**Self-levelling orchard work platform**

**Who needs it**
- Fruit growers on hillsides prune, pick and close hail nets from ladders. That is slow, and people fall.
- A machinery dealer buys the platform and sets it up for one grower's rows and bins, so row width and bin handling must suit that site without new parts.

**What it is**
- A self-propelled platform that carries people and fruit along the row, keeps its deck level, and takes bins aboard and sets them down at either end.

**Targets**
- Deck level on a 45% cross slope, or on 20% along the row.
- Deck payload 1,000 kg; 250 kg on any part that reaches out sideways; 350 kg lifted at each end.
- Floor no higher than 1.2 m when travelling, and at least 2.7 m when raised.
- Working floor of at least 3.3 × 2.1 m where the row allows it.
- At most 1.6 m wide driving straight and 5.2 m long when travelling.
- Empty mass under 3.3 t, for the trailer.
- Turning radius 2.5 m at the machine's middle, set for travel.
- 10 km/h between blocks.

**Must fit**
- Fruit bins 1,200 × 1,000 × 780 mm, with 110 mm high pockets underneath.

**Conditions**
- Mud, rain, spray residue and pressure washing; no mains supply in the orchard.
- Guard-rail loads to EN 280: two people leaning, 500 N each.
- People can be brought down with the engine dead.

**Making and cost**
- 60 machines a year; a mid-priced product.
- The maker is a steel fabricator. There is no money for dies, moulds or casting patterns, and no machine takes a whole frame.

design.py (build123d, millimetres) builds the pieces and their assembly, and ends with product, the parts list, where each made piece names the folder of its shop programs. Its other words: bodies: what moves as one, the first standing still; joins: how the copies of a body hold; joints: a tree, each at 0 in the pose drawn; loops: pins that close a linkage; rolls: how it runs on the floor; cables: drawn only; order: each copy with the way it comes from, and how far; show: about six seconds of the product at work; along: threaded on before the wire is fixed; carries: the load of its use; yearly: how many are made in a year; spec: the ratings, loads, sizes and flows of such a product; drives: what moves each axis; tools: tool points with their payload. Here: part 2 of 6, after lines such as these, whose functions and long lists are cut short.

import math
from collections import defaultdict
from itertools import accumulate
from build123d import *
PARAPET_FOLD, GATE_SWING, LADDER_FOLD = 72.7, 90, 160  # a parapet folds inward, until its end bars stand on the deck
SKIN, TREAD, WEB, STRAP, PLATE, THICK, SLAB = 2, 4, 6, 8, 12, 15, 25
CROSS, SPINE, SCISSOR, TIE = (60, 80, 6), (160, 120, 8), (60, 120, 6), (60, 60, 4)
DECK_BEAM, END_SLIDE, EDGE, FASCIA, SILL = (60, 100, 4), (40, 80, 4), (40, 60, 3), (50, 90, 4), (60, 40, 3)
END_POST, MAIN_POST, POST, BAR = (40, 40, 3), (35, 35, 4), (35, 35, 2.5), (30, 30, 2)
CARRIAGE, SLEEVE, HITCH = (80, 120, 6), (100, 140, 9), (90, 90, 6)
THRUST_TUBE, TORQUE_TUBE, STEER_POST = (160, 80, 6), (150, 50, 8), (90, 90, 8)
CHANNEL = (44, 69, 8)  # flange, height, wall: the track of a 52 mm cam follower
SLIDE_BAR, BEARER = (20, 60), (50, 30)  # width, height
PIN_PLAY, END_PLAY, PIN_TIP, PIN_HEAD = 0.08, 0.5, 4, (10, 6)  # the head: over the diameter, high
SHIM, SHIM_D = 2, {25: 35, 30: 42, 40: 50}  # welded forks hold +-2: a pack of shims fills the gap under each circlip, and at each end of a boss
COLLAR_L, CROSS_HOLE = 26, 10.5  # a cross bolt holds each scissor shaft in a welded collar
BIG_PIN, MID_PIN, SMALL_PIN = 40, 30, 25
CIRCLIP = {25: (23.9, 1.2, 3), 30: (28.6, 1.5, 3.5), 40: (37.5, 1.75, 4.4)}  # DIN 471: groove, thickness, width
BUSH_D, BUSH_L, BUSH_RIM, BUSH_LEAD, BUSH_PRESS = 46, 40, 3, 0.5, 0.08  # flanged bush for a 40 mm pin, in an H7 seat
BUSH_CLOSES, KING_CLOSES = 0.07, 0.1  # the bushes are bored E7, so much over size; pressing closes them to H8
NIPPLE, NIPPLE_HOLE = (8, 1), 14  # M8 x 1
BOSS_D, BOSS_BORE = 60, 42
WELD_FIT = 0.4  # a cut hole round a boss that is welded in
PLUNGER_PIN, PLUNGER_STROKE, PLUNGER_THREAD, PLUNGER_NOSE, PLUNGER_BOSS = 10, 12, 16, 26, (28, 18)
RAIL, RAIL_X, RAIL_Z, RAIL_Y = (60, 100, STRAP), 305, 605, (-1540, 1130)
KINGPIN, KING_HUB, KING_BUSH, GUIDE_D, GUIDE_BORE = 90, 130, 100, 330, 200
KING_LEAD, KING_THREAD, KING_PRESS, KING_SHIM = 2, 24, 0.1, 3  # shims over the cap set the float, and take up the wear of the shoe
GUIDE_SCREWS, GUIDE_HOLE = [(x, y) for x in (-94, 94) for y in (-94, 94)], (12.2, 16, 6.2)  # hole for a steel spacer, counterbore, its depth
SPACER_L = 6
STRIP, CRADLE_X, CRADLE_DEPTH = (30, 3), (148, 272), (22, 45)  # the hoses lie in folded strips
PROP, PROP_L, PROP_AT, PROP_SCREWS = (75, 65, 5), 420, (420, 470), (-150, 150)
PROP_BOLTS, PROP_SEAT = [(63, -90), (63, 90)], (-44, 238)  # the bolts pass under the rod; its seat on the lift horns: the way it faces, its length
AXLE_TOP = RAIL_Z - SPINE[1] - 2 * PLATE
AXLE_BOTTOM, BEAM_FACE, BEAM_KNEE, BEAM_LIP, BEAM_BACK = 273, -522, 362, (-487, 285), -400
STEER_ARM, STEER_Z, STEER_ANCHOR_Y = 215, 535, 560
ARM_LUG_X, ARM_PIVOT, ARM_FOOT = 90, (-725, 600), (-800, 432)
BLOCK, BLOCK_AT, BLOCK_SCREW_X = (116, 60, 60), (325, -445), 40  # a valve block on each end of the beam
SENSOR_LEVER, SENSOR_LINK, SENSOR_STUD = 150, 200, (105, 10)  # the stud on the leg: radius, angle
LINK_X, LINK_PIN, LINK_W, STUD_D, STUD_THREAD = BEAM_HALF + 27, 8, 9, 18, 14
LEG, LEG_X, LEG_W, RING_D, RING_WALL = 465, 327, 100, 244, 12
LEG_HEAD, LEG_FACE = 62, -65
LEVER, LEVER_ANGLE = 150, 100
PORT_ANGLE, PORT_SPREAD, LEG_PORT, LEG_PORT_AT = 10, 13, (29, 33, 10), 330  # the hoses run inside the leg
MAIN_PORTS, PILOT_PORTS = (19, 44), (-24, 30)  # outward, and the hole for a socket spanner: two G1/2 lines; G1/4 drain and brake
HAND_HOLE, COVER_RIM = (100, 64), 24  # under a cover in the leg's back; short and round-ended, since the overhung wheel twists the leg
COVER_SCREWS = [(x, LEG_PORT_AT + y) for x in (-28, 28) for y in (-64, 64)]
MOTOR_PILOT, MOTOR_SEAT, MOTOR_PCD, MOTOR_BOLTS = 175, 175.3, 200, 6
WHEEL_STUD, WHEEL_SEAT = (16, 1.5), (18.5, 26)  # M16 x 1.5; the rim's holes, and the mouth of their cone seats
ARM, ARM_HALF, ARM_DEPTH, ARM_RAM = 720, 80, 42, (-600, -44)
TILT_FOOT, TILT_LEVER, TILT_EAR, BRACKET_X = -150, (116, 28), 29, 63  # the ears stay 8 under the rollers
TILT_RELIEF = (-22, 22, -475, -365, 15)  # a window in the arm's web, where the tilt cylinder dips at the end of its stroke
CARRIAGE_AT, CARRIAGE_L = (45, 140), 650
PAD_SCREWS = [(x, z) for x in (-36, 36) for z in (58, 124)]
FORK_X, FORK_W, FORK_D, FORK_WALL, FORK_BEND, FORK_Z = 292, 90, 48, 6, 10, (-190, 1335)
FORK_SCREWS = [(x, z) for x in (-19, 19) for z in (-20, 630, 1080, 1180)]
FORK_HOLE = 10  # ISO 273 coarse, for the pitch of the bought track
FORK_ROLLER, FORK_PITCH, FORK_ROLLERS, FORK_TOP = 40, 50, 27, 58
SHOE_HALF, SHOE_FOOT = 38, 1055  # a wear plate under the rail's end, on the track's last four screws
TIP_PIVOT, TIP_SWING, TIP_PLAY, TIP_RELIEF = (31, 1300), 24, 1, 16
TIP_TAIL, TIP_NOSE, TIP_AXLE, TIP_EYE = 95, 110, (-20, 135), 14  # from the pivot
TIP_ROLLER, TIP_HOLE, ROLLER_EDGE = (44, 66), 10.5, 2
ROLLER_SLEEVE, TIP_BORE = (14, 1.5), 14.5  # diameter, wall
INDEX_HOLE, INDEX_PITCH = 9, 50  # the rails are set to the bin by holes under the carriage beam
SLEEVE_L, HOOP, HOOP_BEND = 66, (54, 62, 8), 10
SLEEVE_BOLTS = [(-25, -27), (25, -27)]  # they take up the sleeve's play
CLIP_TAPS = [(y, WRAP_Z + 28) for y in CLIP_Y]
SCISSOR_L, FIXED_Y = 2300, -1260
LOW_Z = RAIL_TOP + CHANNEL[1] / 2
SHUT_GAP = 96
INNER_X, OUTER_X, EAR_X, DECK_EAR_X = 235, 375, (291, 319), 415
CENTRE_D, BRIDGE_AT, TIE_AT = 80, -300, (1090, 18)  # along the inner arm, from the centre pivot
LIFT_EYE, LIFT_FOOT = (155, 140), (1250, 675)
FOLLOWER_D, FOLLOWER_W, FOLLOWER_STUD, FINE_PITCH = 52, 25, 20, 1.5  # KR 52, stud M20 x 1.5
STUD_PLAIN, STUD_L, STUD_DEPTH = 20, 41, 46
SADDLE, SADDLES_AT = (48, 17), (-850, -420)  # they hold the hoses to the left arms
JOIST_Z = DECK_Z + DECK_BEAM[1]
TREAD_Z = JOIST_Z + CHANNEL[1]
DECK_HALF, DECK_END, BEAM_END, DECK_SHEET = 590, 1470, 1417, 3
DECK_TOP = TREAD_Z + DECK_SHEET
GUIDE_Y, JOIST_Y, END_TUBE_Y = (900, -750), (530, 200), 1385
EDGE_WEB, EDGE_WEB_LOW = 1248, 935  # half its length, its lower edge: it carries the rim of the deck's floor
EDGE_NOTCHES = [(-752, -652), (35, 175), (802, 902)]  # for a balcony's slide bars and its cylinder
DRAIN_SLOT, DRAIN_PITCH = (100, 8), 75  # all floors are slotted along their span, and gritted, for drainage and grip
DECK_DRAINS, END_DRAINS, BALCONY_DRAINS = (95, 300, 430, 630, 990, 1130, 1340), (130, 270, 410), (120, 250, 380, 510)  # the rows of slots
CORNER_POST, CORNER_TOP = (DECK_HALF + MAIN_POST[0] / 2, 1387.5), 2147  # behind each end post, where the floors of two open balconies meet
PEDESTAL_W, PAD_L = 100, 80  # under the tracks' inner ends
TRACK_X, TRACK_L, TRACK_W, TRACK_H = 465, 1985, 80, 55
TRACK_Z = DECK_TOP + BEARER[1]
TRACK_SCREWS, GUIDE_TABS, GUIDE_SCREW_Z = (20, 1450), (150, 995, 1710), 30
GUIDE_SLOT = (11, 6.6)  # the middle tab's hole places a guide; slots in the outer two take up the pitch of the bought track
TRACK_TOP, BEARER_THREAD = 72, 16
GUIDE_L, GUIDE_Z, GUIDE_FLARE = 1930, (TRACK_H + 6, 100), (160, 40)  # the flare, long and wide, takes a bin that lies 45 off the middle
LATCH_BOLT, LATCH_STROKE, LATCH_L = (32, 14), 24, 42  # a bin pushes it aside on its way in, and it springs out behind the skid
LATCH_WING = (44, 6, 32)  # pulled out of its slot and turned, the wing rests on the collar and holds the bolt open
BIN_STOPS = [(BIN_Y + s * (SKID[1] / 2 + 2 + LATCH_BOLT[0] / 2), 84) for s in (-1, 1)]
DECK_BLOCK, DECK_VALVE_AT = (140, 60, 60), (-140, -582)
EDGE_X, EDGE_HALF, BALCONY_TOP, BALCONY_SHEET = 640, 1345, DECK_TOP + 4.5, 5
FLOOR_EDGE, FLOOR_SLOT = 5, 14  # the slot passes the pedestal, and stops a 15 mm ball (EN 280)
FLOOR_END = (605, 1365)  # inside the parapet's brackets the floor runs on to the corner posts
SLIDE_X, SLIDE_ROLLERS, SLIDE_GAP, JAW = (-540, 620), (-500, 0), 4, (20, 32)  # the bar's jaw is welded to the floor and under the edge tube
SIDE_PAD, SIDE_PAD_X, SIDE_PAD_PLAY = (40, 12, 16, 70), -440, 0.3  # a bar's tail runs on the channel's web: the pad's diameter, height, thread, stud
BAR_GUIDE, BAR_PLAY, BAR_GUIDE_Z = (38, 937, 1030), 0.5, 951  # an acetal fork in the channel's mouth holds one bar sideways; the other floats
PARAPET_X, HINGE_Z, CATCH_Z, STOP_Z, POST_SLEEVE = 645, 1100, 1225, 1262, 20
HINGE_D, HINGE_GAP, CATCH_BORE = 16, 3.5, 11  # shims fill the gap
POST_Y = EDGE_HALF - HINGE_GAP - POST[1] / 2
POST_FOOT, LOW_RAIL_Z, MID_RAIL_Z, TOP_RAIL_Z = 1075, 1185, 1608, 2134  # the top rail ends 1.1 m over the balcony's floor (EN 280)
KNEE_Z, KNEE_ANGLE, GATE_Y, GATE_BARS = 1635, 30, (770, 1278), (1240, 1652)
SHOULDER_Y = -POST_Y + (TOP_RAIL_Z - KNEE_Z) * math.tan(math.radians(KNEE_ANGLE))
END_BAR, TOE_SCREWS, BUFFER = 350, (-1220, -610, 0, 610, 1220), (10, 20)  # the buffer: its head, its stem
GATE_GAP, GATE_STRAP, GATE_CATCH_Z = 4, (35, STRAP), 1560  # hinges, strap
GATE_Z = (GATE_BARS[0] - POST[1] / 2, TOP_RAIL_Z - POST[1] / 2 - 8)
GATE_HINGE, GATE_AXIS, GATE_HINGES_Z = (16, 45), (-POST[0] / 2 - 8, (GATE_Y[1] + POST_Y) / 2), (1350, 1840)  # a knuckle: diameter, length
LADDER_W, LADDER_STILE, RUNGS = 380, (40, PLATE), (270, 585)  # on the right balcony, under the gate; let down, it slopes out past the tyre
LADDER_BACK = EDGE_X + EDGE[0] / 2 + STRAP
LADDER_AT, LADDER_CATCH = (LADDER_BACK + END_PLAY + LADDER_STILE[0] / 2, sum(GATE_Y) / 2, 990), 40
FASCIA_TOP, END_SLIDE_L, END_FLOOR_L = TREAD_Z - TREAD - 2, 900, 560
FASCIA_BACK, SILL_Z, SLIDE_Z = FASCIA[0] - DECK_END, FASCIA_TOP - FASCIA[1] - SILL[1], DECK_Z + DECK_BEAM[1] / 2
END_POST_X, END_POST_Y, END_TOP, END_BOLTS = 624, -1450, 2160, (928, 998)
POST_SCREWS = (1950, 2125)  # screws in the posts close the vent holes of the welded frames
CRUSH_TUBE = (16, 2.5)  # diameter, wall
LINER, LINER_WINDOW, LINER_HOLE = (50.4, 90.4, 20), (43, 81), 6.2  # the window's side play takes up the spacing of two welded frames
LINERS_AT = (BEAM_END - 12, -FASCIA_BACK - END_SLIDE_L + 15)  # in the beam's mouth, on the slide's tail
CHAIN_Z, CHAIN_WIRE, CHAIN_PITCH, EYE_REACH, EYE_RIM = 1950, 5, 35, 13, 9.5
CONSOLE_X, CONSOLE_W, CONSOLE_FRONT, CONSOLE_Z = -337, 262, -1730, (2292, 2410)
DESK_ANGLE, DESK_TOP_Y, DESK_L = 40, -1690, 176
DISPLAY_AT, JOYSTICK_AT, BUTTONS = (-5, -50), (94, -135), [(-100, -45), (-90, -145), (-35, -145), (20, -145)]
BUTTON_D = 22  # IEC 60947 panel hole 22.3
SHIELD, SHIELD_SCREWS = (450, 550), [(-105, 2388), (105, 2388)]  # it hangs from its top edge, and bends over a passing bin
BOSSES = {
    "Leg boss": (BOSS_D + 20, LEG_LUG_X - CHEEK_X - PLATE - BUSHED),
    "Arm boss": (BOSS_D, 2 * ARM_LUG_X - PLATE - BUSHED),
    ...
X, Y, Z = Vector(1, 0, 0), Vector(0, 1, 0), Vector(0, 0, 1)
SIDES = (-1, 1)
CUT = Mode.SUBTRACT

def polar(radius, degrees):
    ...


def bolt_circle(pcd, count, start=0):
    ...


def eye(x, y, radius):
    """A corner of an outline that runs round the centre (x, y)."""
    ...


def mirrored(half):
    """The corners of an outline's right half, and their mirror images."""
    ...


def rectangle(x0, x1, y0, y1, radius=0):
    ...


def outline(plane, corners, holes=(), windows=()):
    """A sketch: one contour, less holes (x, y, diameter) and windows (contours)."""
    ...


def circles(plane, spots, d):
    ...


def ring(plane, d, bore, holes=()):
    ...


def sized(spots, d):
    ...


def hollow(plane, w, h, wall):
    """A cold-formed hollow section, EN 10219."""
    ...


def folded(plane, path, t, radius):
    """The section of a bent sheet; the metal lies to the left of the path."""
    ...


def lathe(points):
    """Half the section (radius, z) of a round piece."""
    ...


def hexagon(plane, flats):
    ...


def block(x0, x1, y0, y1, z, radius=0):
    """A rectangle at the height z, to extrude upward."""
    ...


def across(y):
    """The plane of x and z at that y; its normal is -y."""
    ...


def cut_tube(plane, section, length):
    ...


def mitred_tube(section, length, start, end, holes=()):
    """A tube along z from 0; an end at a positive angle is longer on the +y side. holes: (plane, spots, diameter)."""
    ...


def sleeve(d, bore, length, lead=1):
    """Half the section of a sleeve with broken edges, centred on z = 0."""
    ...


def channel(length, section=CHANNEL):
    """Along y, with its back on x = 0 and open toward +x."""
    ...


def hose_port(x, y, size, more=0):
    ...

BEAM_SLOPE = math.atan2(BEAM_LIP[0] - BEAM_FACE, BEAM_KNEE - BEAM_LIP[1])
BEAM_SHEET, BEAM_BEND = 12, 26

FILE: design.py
def make_guide_shoe():
    """The acetal ring on which the axle turns under the chassis."""
    with BuildPart() as p:
        extrude(ring(Plane.XY, GUIDE_D, GUIDE_BORE), PLATE)
        with Locations(*[(x, y, PLATE) for x, y in GUIDE_SCREWS]):
            CounterBoreHole(GUIDE_HOLE[0] / 2, GUIDE_HOLE[1] / 2, GUIDE_HOLE[2])
    return p.part


STEER_POST_H = STEER_Z + 42 - AXLE_TOP


def make_steering_post():
    return cut_tube(Plane.XY, STEER_POST, STEER_POST_H)


def make_arm_lug():
    corners = [(BEAM_FACE, BEAM_KNEE + 12), (BEAM_FACE, AXLE_TOP, BEAM_BEND + BEAM_SHEET - 3), (-452, AXLE_TOP), (-500, 560, 30), (-625, 560, 30),
               eye(*ARM_PIVOT, 68), eye(*ARM_FOOT, 48), (-650, 405, 150)]
    with BuildPart() as p:
        extrude(outline(Plane.YZ, corners, sized([ARM_PIVOT, ARM_FOOT], BIG_PIN)), PLATE / 2, both=True)
    return p.part


GUSSET = ((235, BEAM_FACE - 2.4), (ARM_LUG_X + PLATE / 2 + 3.3, -720))


def make_arm_gusset():
    long = math.dist(*GUSSET)
    with BuildPart() as p:
        extrude(outline(Plane.XZ, [(0, 368), (0.55 * long, 425, 130), (long, 400), (long, 520), (0, AXLE_TOP - 20)]), STRAP / 2, both=True)
    return p.part


FOOT_SPACER = (BOSS_D + 10, BOSS_BORE, ARM_LUG_X - PLATE / 2 - 22, 2)


def make_foot_spacer():
    """Centres the arm cylinder's eye between the arm lugs."""
    with BuildPart() as p:
        revolve(sleeve(*FOOT_SPACER), Axis.Z)
    return p.part


HITCH_CUT = (HITCH, 90, math.degrees(BEAM_SLOPE), 0)


def make_hitch():
    return mitred_tube(*HITCH_CUT)


def make_lashing_tab():
    with BuildPart() as p:
        extrude(outline(Plane.YZ, [(0, -65), (0, 0, BEAM_BEND + BEAM_SHEET - 3), (45, 0), (22, 38, 18), (-18, 38, 18), (-18, -65, 8)], [(4, 17, 14)]),
                PLATE / 2, both=True)
    return p.part


# ======================================================================== Leg

LEG_BACK = ((-LEG_HEAD, 45), (LEG - 50, 108))
LEG_FRONT = [(-LEG_HEAD, 45 - PLATE), (-LEG_HEAD, -22), (14, LEG_FACE), (LEG - math.sqrt((RING_D / 2) ** 2 - (LEG_FACE + STRAP) ** 2), LEG_FACE)]
LEVER_AT, STUD_AT = polar(LEVER, LEVER_ANGLE), polar(*SENSOR_STUD)
STUD_LENGTH = LINK_X - LEG_X - LEG_W / 2


def make_leg_side():
    with BuildPart() as p:
        extrude(outline(Plane.YZ, [LEG_BACK[0], (*LEG_FRONT[1], 20), (*LEG_FRONT[2], 20), (LEG - 20, LEG_FACE), LEG_BACK[1]],
                        [(0, 0, BOSSES["Leg boss"][0] + WELD_FIT), (LEG, 0, RING_D)]), STRAP / 2, both=True)
    return p.part


def make_leg_face():
    with BuildPart() as p:
        extrude(folded(Plane.YZ, LEG_FRONT, STRAP, 12), LEG_W / 2 - STRAP, both=True)
        extrude(ring(across(-LEG_HEAD), NIPPLE_HOLE, 0), -STRAP, mode=CUT)
    return p.part


def make_leg_back():
    half = LEG_W / 2 - STRAP
    with BuildPart() as p:
        extrude(outline(Plane.XY, rectangle(-half, half, 2, math.dist(*LEG_BACK) - 33), sized(COVER_SCREWS, 6)), -PLATE)
        with BuildSketch(Plane.XY):
            with Locations((0, LEG_PORT_AT)):
                SlotOverall(*HAND_HOLE, rotation=90)
        extrude(amount=-PLATE, mode=CUT)
    return p.part


def make_leg_cover():
    half, reach = LEG_W / 2 - STRAP, HAND_HOLE[0] / 2 + COVER_RIM
    with BuildPart() as p:
        extrude(outline(Plane.XY, rectangle(-half, half, LEG_PORT_AT - reach, LEG_PORT_AT + reach, 8), sized(COVER_SCREWS, 6.6),
                        [hose_port(0, LEG_PORT_AT, LEG_PORT)]), TREAD)
    return p.part


def make_sensor_stud():
    """Welded on the leg's side; the sensor's link hangs on its end, z = 0."""
    with BuildPart() as p:
        extrude(ring(Plane.XY, STUD_D, 0), -STUD_LENGTH)
        extrude(ring(Plane.XY, 6, 0), -STUD_THREAD, mode=CUT)
        extrude(ring(Plane.XY, 5, 0), -STUD_THREAD - 4, mode=CUT)
    return p.part


def make_motor_ring():
    with BuildPart() as p:
        extrude(ring(Plane.XY, RING_D, RING_D - 2 * RING_WALL), LEG_W / 2, both=True)
        for s in SIDES:
            for z, d in (MAIN_PORTS, PILOT_PORTS):
                extrude(circles(Plane.YZ.rotated((0, 0, s * PORT_SPREAD)), [(0, z)], d), RING_D, mode=CUT)
    return p.part


def make_motor_flange():
    with BuildPart() as p:
        extrude(ring(Plane.XY, RING_D - 8, MOTOR_SEAT, sized(bolt_circle(MOTOR_PCD, MOTOR_BOLTS), 13.5)), PLATE)
        chamfer(p.edges().group_by(Axis.Z)[0].sort_by(SortBy.RADIUS)[-2], 1)
    return p.part


def make_leg_lever():
    with BuildPart() as p:
        extrude(outline(Plane.YZ, [eye(0, 0, 53), eye(*LEVER_AT, 34)], [(0, 0, BOSSES["Leg boss"][0] + WELD_FIT), (*LEVER_AT, MID_PIN)]),
                PLATE / 2, both=True)
    return p.part


# ======================================================================== Bin lift

def make_arm_side():
    corners = [eye(0, 0, ARM_DEPTH), eye(-ARM, 0, ARM_DEPTH), eye(*ARM_RAM, ARM_DEPTH), (ARM_RAM[0] + 170, -ARM_DEPTH)]
    with BuildPart() as p:
        extrude(outline(Plane.YZ, corners, [(0, 0, BOSS_D + WELD_FIT)] + sized([(-ARM, 0), ARM_RAM], BIG_PIN) + sized(CLIP_TAPS, 6)), STRAP / 2, both=True)
    return p.part


def make_arm_web():
    with BuildPart() as p:
        extrude(outline(Plane.XY.offset(ARM_DEPTH - THICK), rectangle(STRAP - ARM_HALF, ARM_HALF - STRAP, 175 - ARM, -50), windows=[rectangle(*TILT_RELIEF)]), THICK)
    return p.part


BRACKET_FACE = CARRIAGE_AT[0] - CARRIAGE[0] / 2 - THICK


def make_bracket_side():
    beam = CARRIAGE_AT[0] - CARRIAGE[0] / 2 - 1
    corners = [(-36, -78, 6), (-8, -78, 8), (15, -42, 25), eye(*TILT_LEVER, TILT_EAR), (50, 70, 20), (beam, 72, 10), (beam, 190, 4), (-32, 190, 14), (-62, 72, 120)]
    with BuildPart() as p:
        extrude(outline(Plane.YZ, corners, [(0, 0, BOSS_D + WELD_FIT), (*TILT_LEVER, MID_PIN)]), PLATE / 2, both=True)
    return p.part


def make_bracket_face():
    half = BRACKET_X - PLATE / 2
    with BuildPart() as p:
        extrude(outline(Plane.XZ, rectangle(-half, half, 36, 188), sized(PAD_SCREWS, 13.5)), PLATE)
    return p.part


def make_bracket_bar():
    half = BRACKET_X - PLATE / 2
    with BuildPart() as p:
        extrude(block(-half, half, -34, -10, -76), STRAP)
    return p.part


def make_carriage_beam():
    with BuildPart() as p:
        extrude(hollow(Plane.YZ, *CARRIAGE), CARRIAGE_L / 2, both=True)
        extrude(circles(Plane.XY, [(s * (FORK_X - k * INDEX_PITCH), 0) for s in SIDES for k in range(3)], INDEX_HOLE), -CARRIAGE[1], mode=CUT)
    return p.part


def make_carriage_pad():
    with BuildPart() as p:
        extrude(outline(Plane.XZ, rectangle(-55, 55, 38, 186, 5), sized(PAD_SCREWS, 12)), THICK)
    return p.part


def make_fork_sleeve():
    with BuildPart() as p:
        extrude(hollow(Plane.YZ, *SLEEVE), SLEEVE_L / 2, both=True)
        extrude(ring(Plane.XY, 14, 0), -SLEEVE[1], mode=CUT)
        extrude(circles(Plane.XY, SLEEVE_BOLTS, 8), -SLEEVE[1], mode=CUT)
    return p.part


def make_clamp_pad():
    with BuildPart() as p:
        extrude(outline(Plane.XY, rectangle(-22, 22, -22, 22, 5), [(0, 0, 12)]), PLATE)
    return p.part


def make_fork_hoop():
    wide, high, d = HOOP
    with BuildPart() as p:
        with BuildLine(Plane.XZ):
            FilletPolyline((-wide / 2, 0), (-wide / 2, high), (wide / 2, high), (wide / 2, 0), radius=HOOP_BEND)
        sweep(circles(Plane.XY, [(-wide / 2, 0)], d))
    return p.part


FORK_INSIDE = FORK_W / 2 - FORK_WALL
SHOE_SCREWS = [(x, z) for x, z in FORK_SCREWS if z > SHOE_FOOT]


def make_fork_rail():
    """Its back lies on y = 0. At its end the corners are cut away, and the hanging tip lies on the web."""
    half, flat = FORK_W / 2, FORK_INSIDE - FORK_BEND - 1
    with BuildPart() as p:
        extrude(folded(Plane.XY.offset(FORK_Z[0]), [(-half, FORK_D), (-half, 0), (half, 0), (half, FORK_D)], FORK_WALL, FORK_BEND), FORK_Z[1] - FORK_Z[0])
        for s in SIDES:
            extrude(block(*sorted((s * flat, s * half)), 0, half - flat, FORK_Z[1]), -TIP_RELIEF, mode=CUT)
        extrude(circles(Plane.XZ, FORK_SCREWS, FORK_HOLE), -FORK_WALL, mode=CUT)
        extrude(circles(Plane.YZ, [TIP_PIVOT], TIP_HOLE), half, both=True, mode=CUT)
    return p.part


def make_rail_shoe():
    with BuildPart() as p:
        extrude(outline(Plane.XZ, rectangle(-SHOE_HALF, SHOE_HALF, SHOE_FOOT, FORK_Z[1], 5), sized(SHOE_SCREWS, 9)), DECK_SHEET)
    return p.part


# The tip's frame lies on its pivot, and along the rail when the tail is down.
TIP_HALF, TIP_TOP, TIP_FLOOR = FORK_INSIDE - TIP_PLAY, FORK_TOP - 2 - TIP_PIVOT[0], FORK_WALL - TIP_PIVOT[0]
TIP_SOLE = Vector(TIP_FLOOR, FORK_Z[1] - TIP_PIVOT[1]).rotate(Axis.Z, -TIP_SWING).X
TIP_HEEL = (TIP_TOP - 2 * TREAD, -TIP_TAIL)


def make_fork_tip():
    """Closed on the bin's side; its flanges run on to carry the ground roller."""
    half, (y, z) = TIP_HALF, TIP_HEEL
    side = [(TIP_TOP, z), (y, z), (-TIP_EYE, z + (y + TIP_EYE) * math.tan(math.radians(TIP_SWING))), (-TIP_EYE, 6, 10), (TIP_SOLE, 20, 10), (TIP_SOLE, 62, 20),
            eye(*TIP_AXLE, TIP_EYE + 2), (y - 3, TIP_NOSE), (TIP_TOP, TIP_NOSE)]
    with BuildPart() as p:
        extrude(folded(Plane.XY.offset(z), [(half, -FORK_D), (half, TIP_TOP), (-half, TIP_TOP), (-half, -FORK_D)], TREAD, TREAD), 2 * TIP_AXLE[1])
        extrude(outline(Plane.YZ, side, [(0, 0, TIP_BORE), (*TIP_AXLE, TIP_HOLE)]), FORK_W, both=True, mode=Mode.INTERSECT)
    return p.part


def make_tip_sole():
    """Closes the nose underneath, and lies on the end of the rail's web."""
    with BuildPart() as p:
        extrude(outline(across(TIP_SOLE), rectangle(TREAD - TIP_HALF, TIP_HALF - TREAD, 22, TIP_NOSE)), -TREAD)
    return p.part


def make_tip_face():
    """The bin lies against it. With the tail down its foot stands on the rail's web"""
    cos, sin = polar(1, TIP_SWING)
    top, foot = (TIP_TOP - TIP_HEEL[0]) / cos, (TIP_FLOOR - TIP_HEEL[0] + WEB * sin) / cos
    with BuildPart() as p:
        extrude(outline(Plane.XY, mirrored([(TIP_HALF - FORK_BEND, foot), (TIP_HALF, foot + FORK_BEND), (TIP_HALF, top, 6)])), -WEB)
    return p.part


def bolt_sleeve(half):
    d, wall = ROLLER_SLEEVE
    with BuildPart() as p:
        extrude(ring(Plane.XY, d, d - 2 * wall), half, both=True)
    return p.part


def make_tip_sleeve():
    """The bolt clamps it between the rail's flanges, and the tip rocks on it."""
    return bolt_sleeve(FORK_INSIDE)


def make_roller_sleeve():
    """The bolt clamps it between the tip's flanges, and the roller turns on it."""
    return bolt_sleeve(TIP_HALF - TREAD)


def make_tip_roller():
    with BuildPart() as p:
        extrude(ring(Plane.XY, TIP_ROLLER[0], TIP_BORE), TIP_ROLLER[1] / 2, both=True)
        chamfer(p.edges().filter_by(GeomType.CIRCLE).group_by(Edge.radius)[-1], ROLLER_EDGE)
    return p.part


# ======================================================================== Scissor: the arms' origin is on the centre pivot

HALF = SCISSOR_L / 2
ROLLER_BOSS, NOSE_ANGLE, ARM_ENDS = (40, 78), 25, (-HALF - 62, HALF + 45)


def scissor_arm(nose, centre):
    with BuildPart() as p:
        extrude(hollow(across(ARM_ENDS[1]), *SCISSOR), SCISSOR_L + 200)
        split(bisect_by=Plane((0, ARM_ENDS[0], 0), z_dir=Y.rotate(Axis.X, nose)), keep=Keep.TOP)
        for y, d in ((-HALF, BOSS_D), (0, centre), (HALF, ROLLER_BOSS[0])):
            extrude(circles(Plane.YZ, [(y, 0)], d), SCISSOR[0], both=True, mode=CUT)
    return p.part


def make_inner_arm():
    return scissor_arm(0, CENTRE_D)


def make_outer_arm():
    return scissor_arm(NOSE_ANGLE, BOSS_D)


def make_arm_cap():
    w, h = SCISSOR[0] / 2 - 3, round(SCISSOR[1] / 2 / math.cos(math.radians(NOSE_ANGLE))) - 3
    with BuildPart() as p:
        extrude(block(-w, w, -h, h, 0, 9), TREAD)
    return p.part


CENTRE_BOSS = (OUTER_X - SCISSOR[0] / 2 - 5, DECK_EAR_X + PLATE / 2)


def make_centre_boss():
    with BuildPart() as p:
        revolve(sleeve(BOSS_D, BIG_PIN, CENTRE_BOSS[1] - CENTRE_BOSS[0]), Axis.Z)
    return p.part


def make_roller_boss():
    with BuildPart() as p:
        extrude(ring(Plane.XY, ROLLER_BOSS[0], FOLLOWER_STUD - FINE_PITCH), -ROLLER_BOSS[1])
        extrude(ring(Plane.XY, FOLLOWER_STUD, 0), -STUD_DEPTH, mode=CUT)
    return p.part


def make_scissor_bridge():
    return cut_tube(Plane.YZ, SCISSOR, 2 * INNER_X - SCISSOR[0])


def make_scissor_tie():
    return cut_tube(Plane.YZ, TIE, 2 * INNER_X - SCISSOR[0])


def make_hose_saddle():
    """Its feet stand on z = 0."""
    half, high = SADDLE[0] / 2, SADDLE[1]
    with BuildPart() as p:
        extrude(folded(Plane.XZ, [(-half - 22, 0), (-half, 0), (-half, high), (half, high), (half, 0), (half + 22, 0)], SKIN, SKIN), STRIP[0] / 2, both=True)
    return p.part


def make_lift_horn():
    """Its edge under the eye is a seat that stands square to the cylinder when the service prop is in."""
    root, r = BRIDGE_AT + SCISSOR[0] / 2, 46
    seat = Vector(LIFT_EYE) + polar(r, PROP_SEAT[0]) + polar(PROP_SEAT[1], PROP_SEAT[0] - 90)
    with BuildPart() as p:
        extrude(outline(Plane.YZ, [(root, -45), (seat.X, seat.Y, 60), eye(*LIFT_EYE, r), (root, 48)],
                        [(0, 0, CENTRE_D + WELD_FIT), (*LIFT_EYE, BIG_PIN)]), THICK / 2, both=True)
    return p.part


# ======================================================================== Deck

def make_deck_beam():
    with BuildPart() as p:
        extrude(hollow(Plane.XZ, *DECK_BEAM), BEAM_END, both=True)
        extrude(circles(Plane.YZ, [(s * LINERS_AT[0], 0) for s in SIDES], 6), DECK_BEAM[0], both=True, mode=CUT)
    return p.part


BAR_FACES = [(y - math.copysign(CHANNEL[0] + SLIDE_GAP, y), Y * math.copysign(1, y)) for y in GUIDE_Y]  # of the slide bars, toward their channels
BAR_GUIDE_Y = BAR_FACES[1][0] + SLIDE_BAR[0] / 2
BAR_GUIDE_SCREWS = [(BAR_GUIDE_Y + s * 23, BAR_GUIDE_Z) for s in SIDES]


def make_deck_side():
    with BuildPart() as p:
        extrude(hollow(Plane.XZ, *EDGE), BEAM_END, both=True)
        extrude(circles(Plane.YZ, [(y, z - JOIST_Z + EDGE[1] / 2) for y, z in BAR_GUIDE_SCREWS], CROSS_HOLE), EDGE[0], mode=CUT)
    return p.part


def make_deck_channel():
    return channel(2 * DECK_HALF)


def make_deck_tube():
    return cut_tube(Plane.YZ, TIE, 2 * DECK_HALF)


def make_deck_ear():
    top = JOIST_Z - LOW_Z - SHUT_GAP
    with BuildPart() as p:
        extrude(outline(Plane.YZ, [eye(0, 0, 44), (44, top - 30, 30), (30, top), (-30, top), (-44, top - 30, 30)], [(0, 0, BIG_PIN)]), PLATE / 2, both=True)
    return p.part


def make_corner_plate():
    """The corner post stands in its notch."""
    low, high = SILL_Z, TRACK_Z + 4
    near, far = (s * (MAIN_POST[1] + WELD_FIT) / 2 - CORNER_POST[1] for s in (1, -1))
    with BuildPart() as p:
        extrude(outline(Plane.YZ, [(-1250, low, 6), (-1250, TREAD_Z - 1, 6), (near, TREAD_Z - 1), (near, JOIST_Z), (far, JOIST_Z), (far, high), (-DECK_END, high, 5),
                                   (-DECK_END, TREAD_Z + 1, 3), (-BEAM_END, TREAD_Z + 1, 3), (-BEAM_END, low, 6)]), PLATE / 2, both=True)
    return p.part


def make_corner_post():
    return cut_tube(Plane.XY, MAIN_POST, CORNER_TOP - JOIST_Z)


def drains(rows, half, turn):
    """Rows of slots, across a floor that is twice so wide; the slots lie along x until they are turned."""
    count = int(2 * half / DRAIN_PITCH)
    with BuildSketch(Plane.XY.rotated((0, 0, turn))) as sketch:
        with Locations(*[(x, 0) for x in rows]):
            with GridLocations(0, DRAIN_PITCH, 1, count):
                SlotOverall(*DRAIN_SLOT)
    return sketch.sketch


def make_deck_floor():
    """Its inner end, toward +y, is notched round the pedestals."""
    near, far, notch = TRACK_X - PEDESTAL_W / 2 - 1, TRACK_X + PEDESTAL_W / 2 + 1, DECK_END - STRAP / 2 - 1
    with BuildPart() as p:
        extrude(outline(Plane.XY, mirrored([(DECK_HALF, 0, 3), (DECK_HALF, DECK_END), (far, DECK_END), (far, notch), (near, notch), (near, DECK_END)])), DECK_SHEET)
        extrude(drains([DECK_END - y for y in DECK_DRAINS], DECK_HALF, 90), DECK_SHEET, mode=CUT)
    return p.part


def make_edge_web():
    notches = [corner for y0, y1 in EDGE_NOTCHES for corner in ((y0, DECK_TOP), (y0, JOIST_Z, 5), (y1, JOIST_Z, 5), (y1, DECK_TOP))]
    with BuildPart() as p:
        extrude(outline(Plane.YZ, [(-EDGE_WEB, EDGE_WEB_LOW, 5), (-EDGE_WEB, DECK_TOP, 5)] + notches + [(EDGE_WEB, DECK_TOP, 5), (EDGE_WEB, EDGE_WEB_LOW, 5)],
                        sized(BAR_GUIDE_SCREWS, 8)), WEB)
    return p.part


def make_bar_guide():
    (half, low, high), slot = BAR_GUIDE, SLIDE_BAR[0] / 2 + BAR_PLAY
    fork = mirrored([(half, low, 5), (half, high, 8), (slot, high, 3), (slot, JOIST_Z, 3)])
    with BuildPart() as p:
        extrude(outline(Plane.YZ, fork, [(y - BAR_GUIDE_Y, z, 9) for y, z in BAR_GUIDE_SCREWS]), PLATE)
    return p.part


BEARER_TAPS = [(s * TRACK_X, DECK_END - BEARER[0] / 2 - TRACK_SCREWS[1]) for s in SIDES]


def make_track_bearer():
    """Flat bar with blind M8 threads; its top is on z = 0."""
    with BuildPart() as p:
        extrude(block(-DECK_HALF, DECK_HALF, -BEARER[0] / 2, BEARER[0] / 2, 0), -BEARER[1])
        extrude(circles(Plane.XY, BEARER_TAPS, 8), -BEARER_THREAD, mode=CUT)
        extrude(circles(Plane.XY, BEARER_TAPS, 6.8), -BEARER_THREAD - 5, mode=CUT)
    return p.part


def make_track_pedestal():
    """A joist from the deck's beam to its side, under the seam of the floor; its neck rises through the floor to the track."""
    root, near, far = RAIL_X - DECK_BEAM[0] / 2, TRACK_X - PEDESTAL_W / 2, TRACK_X + PEDESTAL_W / 2
    corners = [(root, JOIST_Z), (DECK_HALF, JOIST_Z), (DECK_HALF, TREAD_Z), (far, TREAD_Z), (far, TRACK_Z - PLATE), (near, TRACK_Z - PLATE), (near, TREAD_Z),
               (root, TREAD_Z)]
    with BuildPart() as p:
        extrude(outline(Plane.XZ, corners), STRAP / 2, both=True)
    return p.part


def make_track_pad():
    with BuildPart() as p:
        extrude(outline(Plane.XY, rectangle(-PEDESTAL_W / 2, PEDESTAL_W / 2, -PAD_L / 2, PAD_L / 2, 5), [(0, s * TRACK_SCREWS[0], 8) for s in SIDES]), -PLATE)
    return p.part

def make_bin_guide():
    """A strip above the track's outer flange, held by three tabs; its inner face is on x = 0."""
    (low, high), (long, wide) = GUIDE_Z, GUIDE_FLARE
    tabs = [corner for y in GUIDE_TABS for corner in ((y - 15, low, 3), (y - 15, 15, 6), (y + 15, 15, 6), (y + 15, low, 3))]
    bolts = [hose_port(y, z, (LATCH_BOLT[0] / 2, LATCH_BOLT[1] / 2, 1), END_PLAY) for y, z in BIN_STOPS]
    with BuildPart() as p:
        extrude(folded(Plane.XY, [(wide, GUIDE_L), (0, GUIDE_L - long), (0, 1)], WEB, 2 * WEB), high)
        extrude(outline(Plane.YZ, [(0, low)] + tabs + [(TRACK_L, low), (TRACK_L, high + 1), (0, high + 1)], [(GUIDE_TABS[1], GUIDE_SCREW_Z, 6.6)], bolts),
                2 * wide, both=True, mode=Mode.INTERSECT)
        with BuildSketch(Plane.YZ):
            with Locations(*[(y, GUIDE_SCREW_Z) for y in GUIDE_TABS[::2]]):
                SlotOverall(*GUIDE_SLOT)
        extrude(amount=2 * WEB, both=True, mode=CUT)
        fillet(p.edges().filter_by(lambda edge: edge.length < WEB + 0.1 and edge.center().Y > GUIDE_L - WEB), 10)
    return p.part


def make_mirrored_guide():
    with BuildPart() as p:
        add(make_bin_guide())
        mirror(about=Plane.YZ, mode=Mode.REPLACE)
    return p.part


def make_valve_plate():
    with BuildPart() as p:
        extrude(outline(Plane.XY, rectangle(-DECK_BLOCK[0] / 2, DECK_BLOCK[0] / 2, -28, 67, 5), [(s * BLOCK_SCREW_X, 0, 9) for s in SIDES]), WEB)
    return p.part


# ======================================================================== Side balcony

def make_balcony_edge():
    return cut_tube(Plane.XZ, EDGE, 2 * EDGE_HALF)


CHANNEL_Z = JOIST_Z + CHANNEL[1] / 2


def make_slide_bar():
    """Its jaw leads the railing's moment into the top and bottom walls of the edge tube."""
    (tail, wall), (horn, toe), half = SLIDE_X, JAW, SLIDE_BAR[1] / 2
    top, under = BALCONY_TOP - CHANNEL_Z, BALCONY_TOP - EDGE[1] - CHANNEL_Z
    corners = [(tail, -half), (wall + toe, -half, 5), (wall + toe, under), (wall, under, 5), (wall, top), (wall - horn, top), (wall - horn, half, 3), (tail, half)]
    with BuildPart() as p:
        extrude(outline(Plane.XZ, corners, [(x, 0, FOLLOWER_STUD) for x in SLIDE_ROLLERS] + [(SIDE_PAD_X, 0, SIDE_PAD[2])]), SLIDE_BAR[0] / 2, both=True)
    return p.part


def make_balcony_floor():
    half, slot, end, (x, y) = EDGE_HALF - 5, FLOOR_SLOT / 2, TRACK_X + PEDESTAL_W / 2 + FLOOR_SLOT, FLOOR_END
    side = [(EDGE_X + 10, half, 5), (x, half, 5), (x, y, 5), (FLOOR_EDGE, y, 5), (FLOOR_EDGE, slot, 5), (end, slot, 5)]
    with BuildPart() as p:
        extrude(outline(Plane.XY, side + [(x, -y, r) for x, y, r in reversed(side)]), BALCONY_SHEET)
        extrude(drains(BALCONY_DRAINS, FLOOR_END[1], 0), BALCONY_SHEET, mode=CUT)
    return p.part


def make_parapet_bracket():
    holes = [(0, HINGE_Z, HINGE_D + WELD_FIT), (0, CATCH_Z, PLUNGER_THREAD + 1)]
    with BuildPart() as p:
        extrude(outline(Plane.XZ, rectangle(-34, 32, BALCONY_TOP - EDGE[1] - 4, STOP_Z + 22, 10), holes), STRAP / 2, both=True)
    return p.part


def make_parapet_stop():
    """Outboard of the raised post: it takes the weight of people who lean on the rail."""
    with BuildPart() as p:
        extrude(outline(Plane.YZ, [(0, -22), (30, -14, 5), (30, 14, 5), (0, 14)]), PLATE / 2, both=True)
    return p.part


POST_HOLES = [(Plane.XZ, [(0, z - POST_FOOT) for z in (HINGE_Z, CATCH_Z)], POST_SLEEVE), (Plane.YZ.offset(POST[0]), [(0, MID_RAIL_Z - POST_FOOT)], 6)]
STILE_FOOT = LOW_RAIL_Z + BAR[1] / 2
SLANT_L = (TOP_RAIL_Z - KNEE_Z) / math.cos(math.radians(KNEE_ANGLE))
SHOULDER_MITRE = (90 - KNEE_ANGLE) / 2
STRAP_FACE = GATE_Y[0] + POST[1] / 2 + GATE_GAP + GATE_STRAP[1]
GATE_BAR_L = GATE_Y[1] - POST[1] / 2 - STRAP_FACE
PARAPET_CUTS = {
    "Tall post": (MAIN_POST, TOP_RAIL_Z - POST_FOOT, 0, 45),
    "Short post": (MAIN_POST, KNEE_Z - POST_FOOT, 0, -KNEE_ANGLE / 2),
    "Slant post": (POST, SLANT_L, -KNEE_ANGLE / 2, -SHOULDER_MITRE),
    "Top rail": (POST, POST_Y - SHOULDER_Y, -SHOULDER_MITRE, -45),
}


def post_sleeve(bore):
    with BuildPart() as p:
        extrude(ring(Plane.XY, POST_SLEEVE, bore), -POST[1] - 4)
    return p.part


def make_hinge_sleeve():
    """Welded through a post, M12."""
    return post_sleeve(12)


def make_catch_sleeve():
    """Welded through a post; the plunger drops into it."""
    return post_sleeve(CATCH_BORE)


def make_tall_post():
    return mitred_tube(*PARAPET_CUTS["Tall post"], POST_HOLES)


def make_short_post():
    return mitred_tube(*PARAPET_CUTS["Short post"], POST_HOLES)


def make_slant_post():
    return mitred_tube(*PARAPET_CUTS["Slant post"])


def make_top_rail():
    return mitred_tube(*PARAPET_CUTS["Top rail"])


def make_low_rail():
    with BuildPart() as p:
        extrude(hollow(Plane.XZ, *BAR), POST_Y - POST[1] / 2, both=True)
        extrude(circles(Plane.YZ, [(y, 0) for y in TOE_SCREWS], 4.9), BAR[0], mode=CUT)
    return p.part


def make_mid_rail():
    return cut_tube(Plane.XZ, BAR, GATE_Y[0] + POST_Y - POST[1])


def make_gate_post():
    holes = [(Plane.XZ, [(0, GATE_CATCH_Z - STILE_FOOT)], POST_SLEEVE), (Plane.YZ.offset(POST[0]), [(0, MID_RAIL_Z - STILE_FOOT)], 6)]
    return mitred_tube(POST, TOP_RAIL_Z - POST[1] / 2 - STILE_FOOT, 0, 0, holes)


def make_gate_stile():
    return cut_tube(Plane.XY, POST, GATE_Z[1] - GATE_Z[0])


def make_gate_strap():
    half = GATE_STRAP[0] / 2
    with BuildPart() as p:
        extrude(outline(Plane.XZ, rectangle(-half, half, GATE_Z[0], GATE_BARS[1] + POST[1] / 2, 3), [(0, GATE_CATCH_Z, PLUNGER_THREAD + 1)]), GATE_STRAP[1])
    return p.part


def make_gate_stop():
    """On the outboard face of the gate's post; the shut gate lies against it."""
    with BuildPart() as p:
        extrude(outline(Plane.YZ, rectangle(-POST[1] / 2, POST[1] / 2 + 26, -25, 25, 5)), WEB)
    return p.part


def make_gate_bar():
    return cut_tube(Plane.XZ, POST, GATE_BAR_L)


def make_end_bar():
    return cut_tube(Plane.YZ, BAR, END_BAR)


def make_toe_board():
    face = BAR[0] / 2
    with BuildPart() as p:
        extrude(folded(Plane.XZ, [(face, 15), (face, -25), (-16, BALCONY_TOP + BALCONY_SHEET + 6 - LOW_RAIL_Z)], SKIN, SKIN), POST_Y - 42, both=True)
        extrude(circles(Plane.YZ, [(y, 0) for y in TOE_SCREWS], 7), BAR[0], mode=CUT)
    return p.part


LADDER_FORK = LADDER_W / 2 + LADDER_STILE[1] + HINGE_GAP


def make_ladder_plate():
    """Carries the ladder's lugs; the ladder that is let down bears on it."""
    half = LADDER_FORK + STRAP + 6
    with BuildPart() as p:
        extrude(outline(Plane.YZ, rectangle(-half, half, -60, BALCONY_TOP - LADDER_AT[2], 8)), -STRAP)
    return p.part


def make_ladder_lug():
    root = LADDER_BACK - LADDER_AT[0]
    with BuildPart() as p:
        extrude(outline(Plane.XZ, [(root, -40), eye(0, 0, 20), eye(0, LADDER_CATCH, 16), (root, LADDER_CATCH + 16)],
                        [(0, 0, HINGE_D + WELD_FIT), (0, LADDER_CATCH, PLUNGER_THREAD + 1)]), STRAP / 2, both=True)
    return p.part


def make_ladder_stile():
    """Stowed upright; its origin is on the hinge. Let down, its nose bears on the ladder plate."""
    r, top = LADDER_STILE[0] / 2, RUNGS[1] + 25
    nose = Vector(LADDER_BACK - LADDER_AT[0], -55).rotate(Axis.Z, LADDER_FOLD)
    with BuildPart() as p:
        extrude(outline(Plane.XZ, [eye(0, 0, r), (nose.X, nose.Y), (r, 110, 40), (r, top, r - 0.5), (-r, top, r - 0.5)],
                        [(0, 0, 12), (0, LADDER_CATCH, CATCH_BORE)]), LADDER_STILE[1] / 2, both=True)
    return p.part


def make_ladder_rung():
    return cut_tube(Plane.XZ, BAR, LADDER_W)


# ======================================================================== End balcony and console

FASCIA_HALF = END_POST_X - END_POST[0] / 2 - PLATE
POST_TOP = END_TOP - END_POST[1] / 2
END_POST_CUT, END_RAIL_CUT = (END_POST, POST_TOP - SILL_Z, 0, 45), (END_POST, 2 * END_POST_X, 45, 45)


def make_fascia():
    return cut_tube(Plane.YZ, FASCIA, 2 * FASCIA_HALF)


def make_sill():
    return cut_tube(Plane.YZ, SILL, 2 * FASCIA_HALF)


def make_fascia_cap():
    with BuildPart() as p:
        extrude(outline(Plane.YZ, rectangle(-SILL[0] / 2, SILL[0] / 2, SILL_Z, FASCIA_TOP, 5), [(0, z, 10) for z in END_BOLTS]), PLATE / 2, both=True)
    return p.part


def make_end_slide():
    """From the fascia, y = 0."""
    with BuildPart() as p:
        extrude(hollow(Plane.XZ, *END_SLIDE), -END_SLIDE_L)
        extrude(circles(Plane.YZ, [(-FASCIA_BACK - LINERS_AT[1], 0)], 6), END_SLIDE[0], both=True, mode=CUT)
    return p.part


def make_slide_liner():
    """An acetal frame between slide and beam; its groove passes the beam's weld bead."""
    (w, h, thick), (x, y) = LINER, (v / 2 for v in LINER_WINDOW)
    with BuildPart() as p:
        extrude(outline(Plane.XY, mirrored([(w / 2, -h / 2, 6), (w / 2, h / 2, 6), (8, h / 2), (6, h / 2 - 1.8)]), windows=[rectangle(-x, x, -y, y, 6)]),
                thick / 2, both=True)
        extrude(ring(Plane.YZ, LINER_HOLE, 0), w, both=True, mode=CUT)
    return p.part


def make_end_floor():
    with BuildPart() as p:
        extrude(block(5 - DECK_HALF, DECK_HALF - 5, 0, END_FLOOR_L, 0, 5), TREAD)
        extrude(drains(END_DRAINS, DECK_HALF, 90), TREAD, mode=CUT)
    return p.part


def make_end_post():
    holes = [(Plane.XZ, [(0, z - SILL_Z) for z in END_BOLTS], CRUSH_TUBE[0]), (across(END_POST[1]), [(0, z - SILL_Z) for z in POST_SCREWS], 6)]
    return mitred_tube(*END_POST_CUT, holes)


def make_crush_tube():
    """Welded flush through an end post, so that the bolt clamps steel all the way."""
    d, wall = CRUSH_TUBE
    with BuildPart() as p:
        extrude(ring(Plane.XY, d, d - 2 * wall), END_POST[0] / 2, both=True)
    return p.part


def make_end_rail():
    return mitred_tube(*END_RAIL_CUT)


def make_chain_eye():
    with BuildPart() as p:
        extrude(outline(Plane.XY, [(-EYE_REACH, -11), eye(0, 0, EYE_RIM + 2.5), (-EYE_REACH, 11)], [(0, 0, 2 * EYE_RIM - 5)]), TREAD / 2, both=True)
    return p.part


DESK_FOOT = (DESK_TOP_Y + polar(DESK_L, DESK_ANGLE)[0], CONSOLE_Z[1] - polar(DESK_L, DESK_ANGLE)[1])
DESK = Plane((0, DESK_TOP_Y, CONSOLE_Z[1]), -X, Z.rotate(Axis.X, -DESK_ANGLE))  # as the driver sees it: x to his right, y up the slope


def make_console_side():
    front, back = END_POST_Y - END_POST[0] / 2, END_POST_Y + END_POST[0] / 2
    corners = [(back, END_TOP), (front, END_TOP), (front, 2085, 6), (front - 45, 2085, 25), (-1650, CONSOLE_Z[0] - 4, 15),
               (CONSOLE_FRONT, CONSOLE_Z[0] - 4, 4), (CONSOLE_FRONT, CONSOLE_Z[1] + 3, 4),
               (DESK_TOP_Y, CONSOLE_Z[1] + 3, 6), (DESK_FOOT[0] + 12, DESK_FOOT[1] - 5, 6), (-1575, 2262, 15), (-1510, END_TOP + 25, 40),
               (back, END_TOP + 20, 8)]
    with BuildPart() as p:
        extrude(outline(Plane.YZ, corners), TREAD / 2, both=True)
    return p.part


def make_console_desk():
    with BuildPart() as p:
        extrude(folded(Plane.YZ, [DESK_FOOT, (DESK_TOP_Y, CONSOLE_Z[1]), (CONSOLE_FRONT, CONSOLE_Z[1]), (CONSOLE_FRONT, CONSOLE_Z[0])], SKIN, SKIN),
                CONSOLE_W / 2, both=True)
        extrude(circles(DESK, BUTTONS + [DISPLAY_AT, JOYSTICK_AT], BUTTON_D + 0.3), -SKIN, mode=CUT)
        extrude(circles(across(CONSOLE_FRONT), SHIELD_SCREWS, 4.9), -SKIN, mode=CUT)
    return p.part


def make_shield():
    left = -CONSOLE_W / 2 - 8
    with BuildPart() as p:
        extrude(outline(Plane.XZ, rectangle(left, left + SHIELD[0], CONSOLE_Z[1] + 8 - SHIELD[1], CONSOLE_Z[1] + 8, 10), sized(SHIELD_SCREWS, 7)), SKIN)
    return p.part


# ======================================================================== Bought: standard parts

HEXAGON = {8: (13, 5.3, 6.8, 9.2), 10: (16, 6.4, 8.4, 11.4), 12: (18, 7.5, 10.8, 14.4), 16: (24, 10, 10.5, 16),
           20: (30, 12.5, 14, 20)}  # flats, head, nut, nut with its nylon ring
WASHER, SMALL_WASHER = 2.5, 1.6
SCREWS = {  # name: standard, thread, length; those in tapped holes are set with thread locker
    **{f"Bolt M{d}x{length}": ("ISO4017", d, length) for d, lengths in ((8, (16, 20, 25)), (10, (16, 25, 30, 55, 80, 90, 110)), (12, (25, 35)))
       for length in lengths},
    **{f"Cap screw M{d}x{length}": ("ISO4762", d, length) for d, lengths in ((3, (8,)), (4, (16,)), (6, (12, 16, 20, 35, 45)), (8, (16,)), (12, (25, 30)))
       for length in lengths},
    **{f"Button screw M{d}x{length}": ("ISO7380", d, length) for d, lengths in ((6, (8, 12)), (8, (12, 16))) for length in lengths},
    "Tapping screw": ("TAPPING", 6.3, 16),
}


def screw(name):
    standard, d, length = SCREWS[name]
    with BuildPart() as p:
        extrude(ring(Plane.XY, d, 0), -length)
        if standard == "ISO4017":
            extrude(hexagon(Plane.XY, HEXAGON[d][0]), HEXAGON[d][1])
        elif standard == "ISO4762":
            extrude(ring(Plane.XY, {3: 5.5, 4: 7, 6: 10, 8: 13, 12: 18}[d], 0), d)
            extrude(hexagon(Plane.XY.offset(d), round(0.8 * d, 1)), -d / 2, mode=CUT)
        else:
            r, high = (0.875 * d, 0.55 * d) if standard == "ISO7380" else (6, 4.6)
            revolve(lathe([(0, 0), (r, 0), (r, 1), (r - 2, high - 1), (3, high), (0, high)]), Axis.Z)
            extrude(hexagon(Plane.XY.offset(high), 3.8), -2.2, mode=CUT)
    return p.part


def nut(d):
    flats, _, high, locked = HEXAGON[d]
    with BuildPart() as p:
        extrude(hexagon(Plane.XY, flats), high)
        extrude(ring(Plane.XY, flats - 1, 0), locked)
        Hole(d / 2)
    return p.part


def circlip(d):
    groove, thick, wide = CIRCLIP[d]
    with BuildPart() as p:
        extrude(ring(Plane.XY, groove + 2 * wide, groove), thick)
        extrude(block(-1, 1, 0, d, 0), thick, mode=CUT)
    return p.part


def flanged_bush(bore, d, length, rim_d, rim, press):
    """The flange stands on z = 0."""
    with BuildPart() as p:
        revolve(lathe([(bore / 2, rim - length), ((d + press) / 2, rim - length), ((d + press) / 2, 0), (rim_d / 2, 0), (rim_d / 2, rim), (bore / 2, rim)]),
                Axis.Z)
    return p.part


def make_bush():
    return flanged_bush(BIG_PIN + BUSH_CLOSES, BUSH_D, BUSH_L, 52, BUSH_RIM, BUSH_PRESS)


def make_king_bush():
    return flanged_bush(KINGPIN + KING_CLOSES, KING_BUSH, 65, 120, 5, KING_PRESS)


def washer(bore, d, thick):
    with BuildPart() as p:
        extrude(ring(Plane.XY, d, bore), thick)
    return p.part


def shim_pack(d):
    return washer(d + 0.2, SHIM_D[d], SHIM)


def make_king_shims():
    return washer(KINGPIN + 0.2, 110, KING_SHIM)


def make_hinge_shims():
    return washer(HINGE_D + 0.2, 22, HINGE_GAP - END_PLAY)


def make_washer_m12():
    return washer(13, 24, WASHER)


def make_washer_m8():
    return washer(8.4, 16, SMALL_WASHER)


def make_side_pad():
    """Its face is on z = 0; a key in the stud's end sets it."""
    d, high, stud, length = SIDE_PAD
    with BuildPart() as p:
        revolve(lathe([(0, -high - length), (stud / 2, -high - length), (stud / 2, -high), (d / 2, -high), (d / 2, -2), (d / 2 - 2, 0), (0, 0)]), Axis.Z)
        extrude(hexagon(Plane.XY.offset(-high - length), 8), 6, mode=CUT)
    return p.part


def make_grease_nipple():
    """On an extension that reaches through the leg's face; its shoulder is on z = 0."""
    with BuildPart() as p:
        revolve(lathe([(0, -8), (NIPPLE[0] / 2, -8), (NIPPLE[0] / 2, 0), (5.5, 0), (5.5, 23), (2.4, 28), (2.4, 31), (3.25, 33), (2, 36), (0, 36)]), Axis.Z)
        extrude(hexagon(Plane.XY.offset(23), 11), 4)
    return p.part


def make_wheel_nut():
    """Its cone lies under z = 0, in the rim's seat."""
    (hole, seat), d = WHEEL_SEAT, WHEEL_STUD[0]
    with BuildPart() as p:
        revolve(lathe([(0, (hole - seat) / 2), (hole / 2, (hole - seat) / 2), (seat / 2, 0), (seat / 2, 3), (0, 3)]), Axis.Z)
        extrude(hexagon(Plane.XY.offset(3), 24), 13)
        Hole(d / 2)
    return p.part


def make_spacer():
    with BuildPart() as p:
        extrude(ring(Plane.XY, 12, 8.4), SPACER_L)
    return p.part


def make_prop_spacer():
    with BuildPart() as p:
        extrude(ring(Plane.XY, 14, CROSS_HOLE), PROP[1] / 2 - PROP[2], both=True)
    return p.part


def make_cam_follower():
    with BuildPart() as p:
        revolve(lathe([(0, -STUD_L), (FOLLOWER_STUD / 2, -STUD_L), (FOLLOWER_STUD / 2, 0), (16, 0), (16, 1), (FOLLOWER_D / 2, 1), (FOLLOWER_D / 2, FOLLOWER_W),
                       (0, FOLLOWER_W)]), Axis.Z)
        extrude(hexagon(Plane.XY.offset(FOLLOWER_W), 10), -6, mode=CUT)
    return p.part


def make_star_knob():
    """DIN 6336, M12 with a dog point; its shoulder is on z = 0."""
    with BuildPart() as p:
        revolve(lathe([(0, -6), (4.25, -6), (4.25, 0), (6, 0), (6, 30), (13, 30), (13, 49), (31.5, 55), (31.5, 66), (25, 72), (0, 72)]), Axis.Z)
        extrude(circles(Plane.XY.offset(44), bolt_circle(72, 7), 19), 30, mode=CUT)
    return p.part


def shoulder_screw(d, length, thread_d, thread_l, head_d, head_h):
    """ISO 7379; its shoulder seats on z = 0."""
    r, top = d / 2 - 0.02, length + head_h
    with BuildPart() as p:
        revolve(lathe([(0, -thread_l), (thread_d / 2, -thread_l), (thread_d / 2, 0), (r, 0), (r, length), (head_d / 2, length), (head_d / 2, top), (0, top)]),
                Axis.Z)
        extrude(hexagon(Plane.XY.offset(top), d / 2), -head_h / 2, mode=CUT)
    return p.part


def make_hinge_screw():
    return shoulder_screw(HINGE_D, HINGE_GAP + STRAP + END_PLAY, 12, 18, 24, 11)


def make_link_screw():
    return shoulder_screw(LINK_PIN, LINK_W + 2 * END_PLAY, 6, 11, 13, 5.5)


def make_plunger_body():
    """Its hexagon seats on z = 0."""
    with BuildPart() as p:
        extrude(ring(Plane.XY, PLUNGER_THREAD, 0), -PLUNGER_NOSE)
        extrude(hexagon(Plane.XY, 19), 8)
        extrude(ring(Plane.XY.offset(-2), PLUNGER_PIN + 0.1, 0), -PLUNGER_NOSE, mode=CUT)
        Hole(3.05)
    return p.part


def make_plunger_pin():
    """Its bevel faces +x."""
    r, tip, back = PLUNGER_PIN / 2, -PLUNGER_NOSE - PLUNGER_STROKE, -2 - PLUNGER_STROKE
    with BuildPart() as p:
        revolve(lathe([(0, tip), (r, tip), (r, back), (3, back), (3, 8), (8, 8), (8, 19), (14, 24), (14, 29), (10, 32), (0, 32)]), Axis.Z)
        extrude(outline(Plane.XZ, [(-r, tip - 1), (r + 1, tip - 1), (r + 1, tip + 2 * r)]), r, both=True, mode=CUT)
    return p.part


def make_latch_body():
    """Its mouth is on z = 0."""
    w, h = (v / 2 + 0.2 for v in LATCH_BOLT)
    with BuildPart() as p:
        extrude(block(-w - 4, w + 4, -h - 4, h + 4, 0, 3), LATCH_L)
        extrude(block(-w, w, -h, h, 0), LATCH_L - 4, mode=CUT)
        extrude(ring(Plane.XY.offset(LATCH_L), 2 * h + 6, 0), LATCH_STROKE)
        extrude(block(-w, w, -LATCH_WING[1] / 2 - 0.3, LATCH_WING[1] / 2 + 0.3, LATCH_L), LATCH_STROKE, mode=CUT)
        Hole(4.1)
    return p.part


def make_latch_bolt():
    """Its bevel faces +x."""
    w, tip, back = LATCH_BOLT[0] / 2, -WEB - LATCH_STROKE, LATCH_L - 4 - LATCH_STROKE
    wide, thick, high = LATCH_WING
    with BuildPart() as p:
        extrude(outline(Plane.XZ, [(-w, back), (-w, tip), (2 - w, tip), (w, -WEB), (w, back)]), LATCH_BOLT[1] / 2, both=True)
        extrude(ring(Plane.XY.offset(back), 8, 0), LATCH_L - back + 10)
        extrude(outline(Plane.XZ, rectangle(-wide / 2, wide / 2, LATCH_L, LATCH_L + high, 8)), thick / 2, both=True)
    return p.part


def hinge_half(s):
    """A knuckle under z = 0 with its leaf toward +y, or one over it with its leaf toward -y."""
    d, length = GATE_HINGE
    with BuildPart() as p:
        extrude(ring(Plane.XY, d, 0), s * length)
        extrude(block(d / 2 - 4, d / 2, *sorted((0, -s * 32)), 0), s * length)
    return p.part


def make_hinge_foot():
    with BuildPart() as p:
        add(hinge_half(-1))
        revolve(lathe([(0, 0), (4, 0), (4, 20), (5, 20), (5, 24), (0, 24)]), Axis.Z)
    return p.part
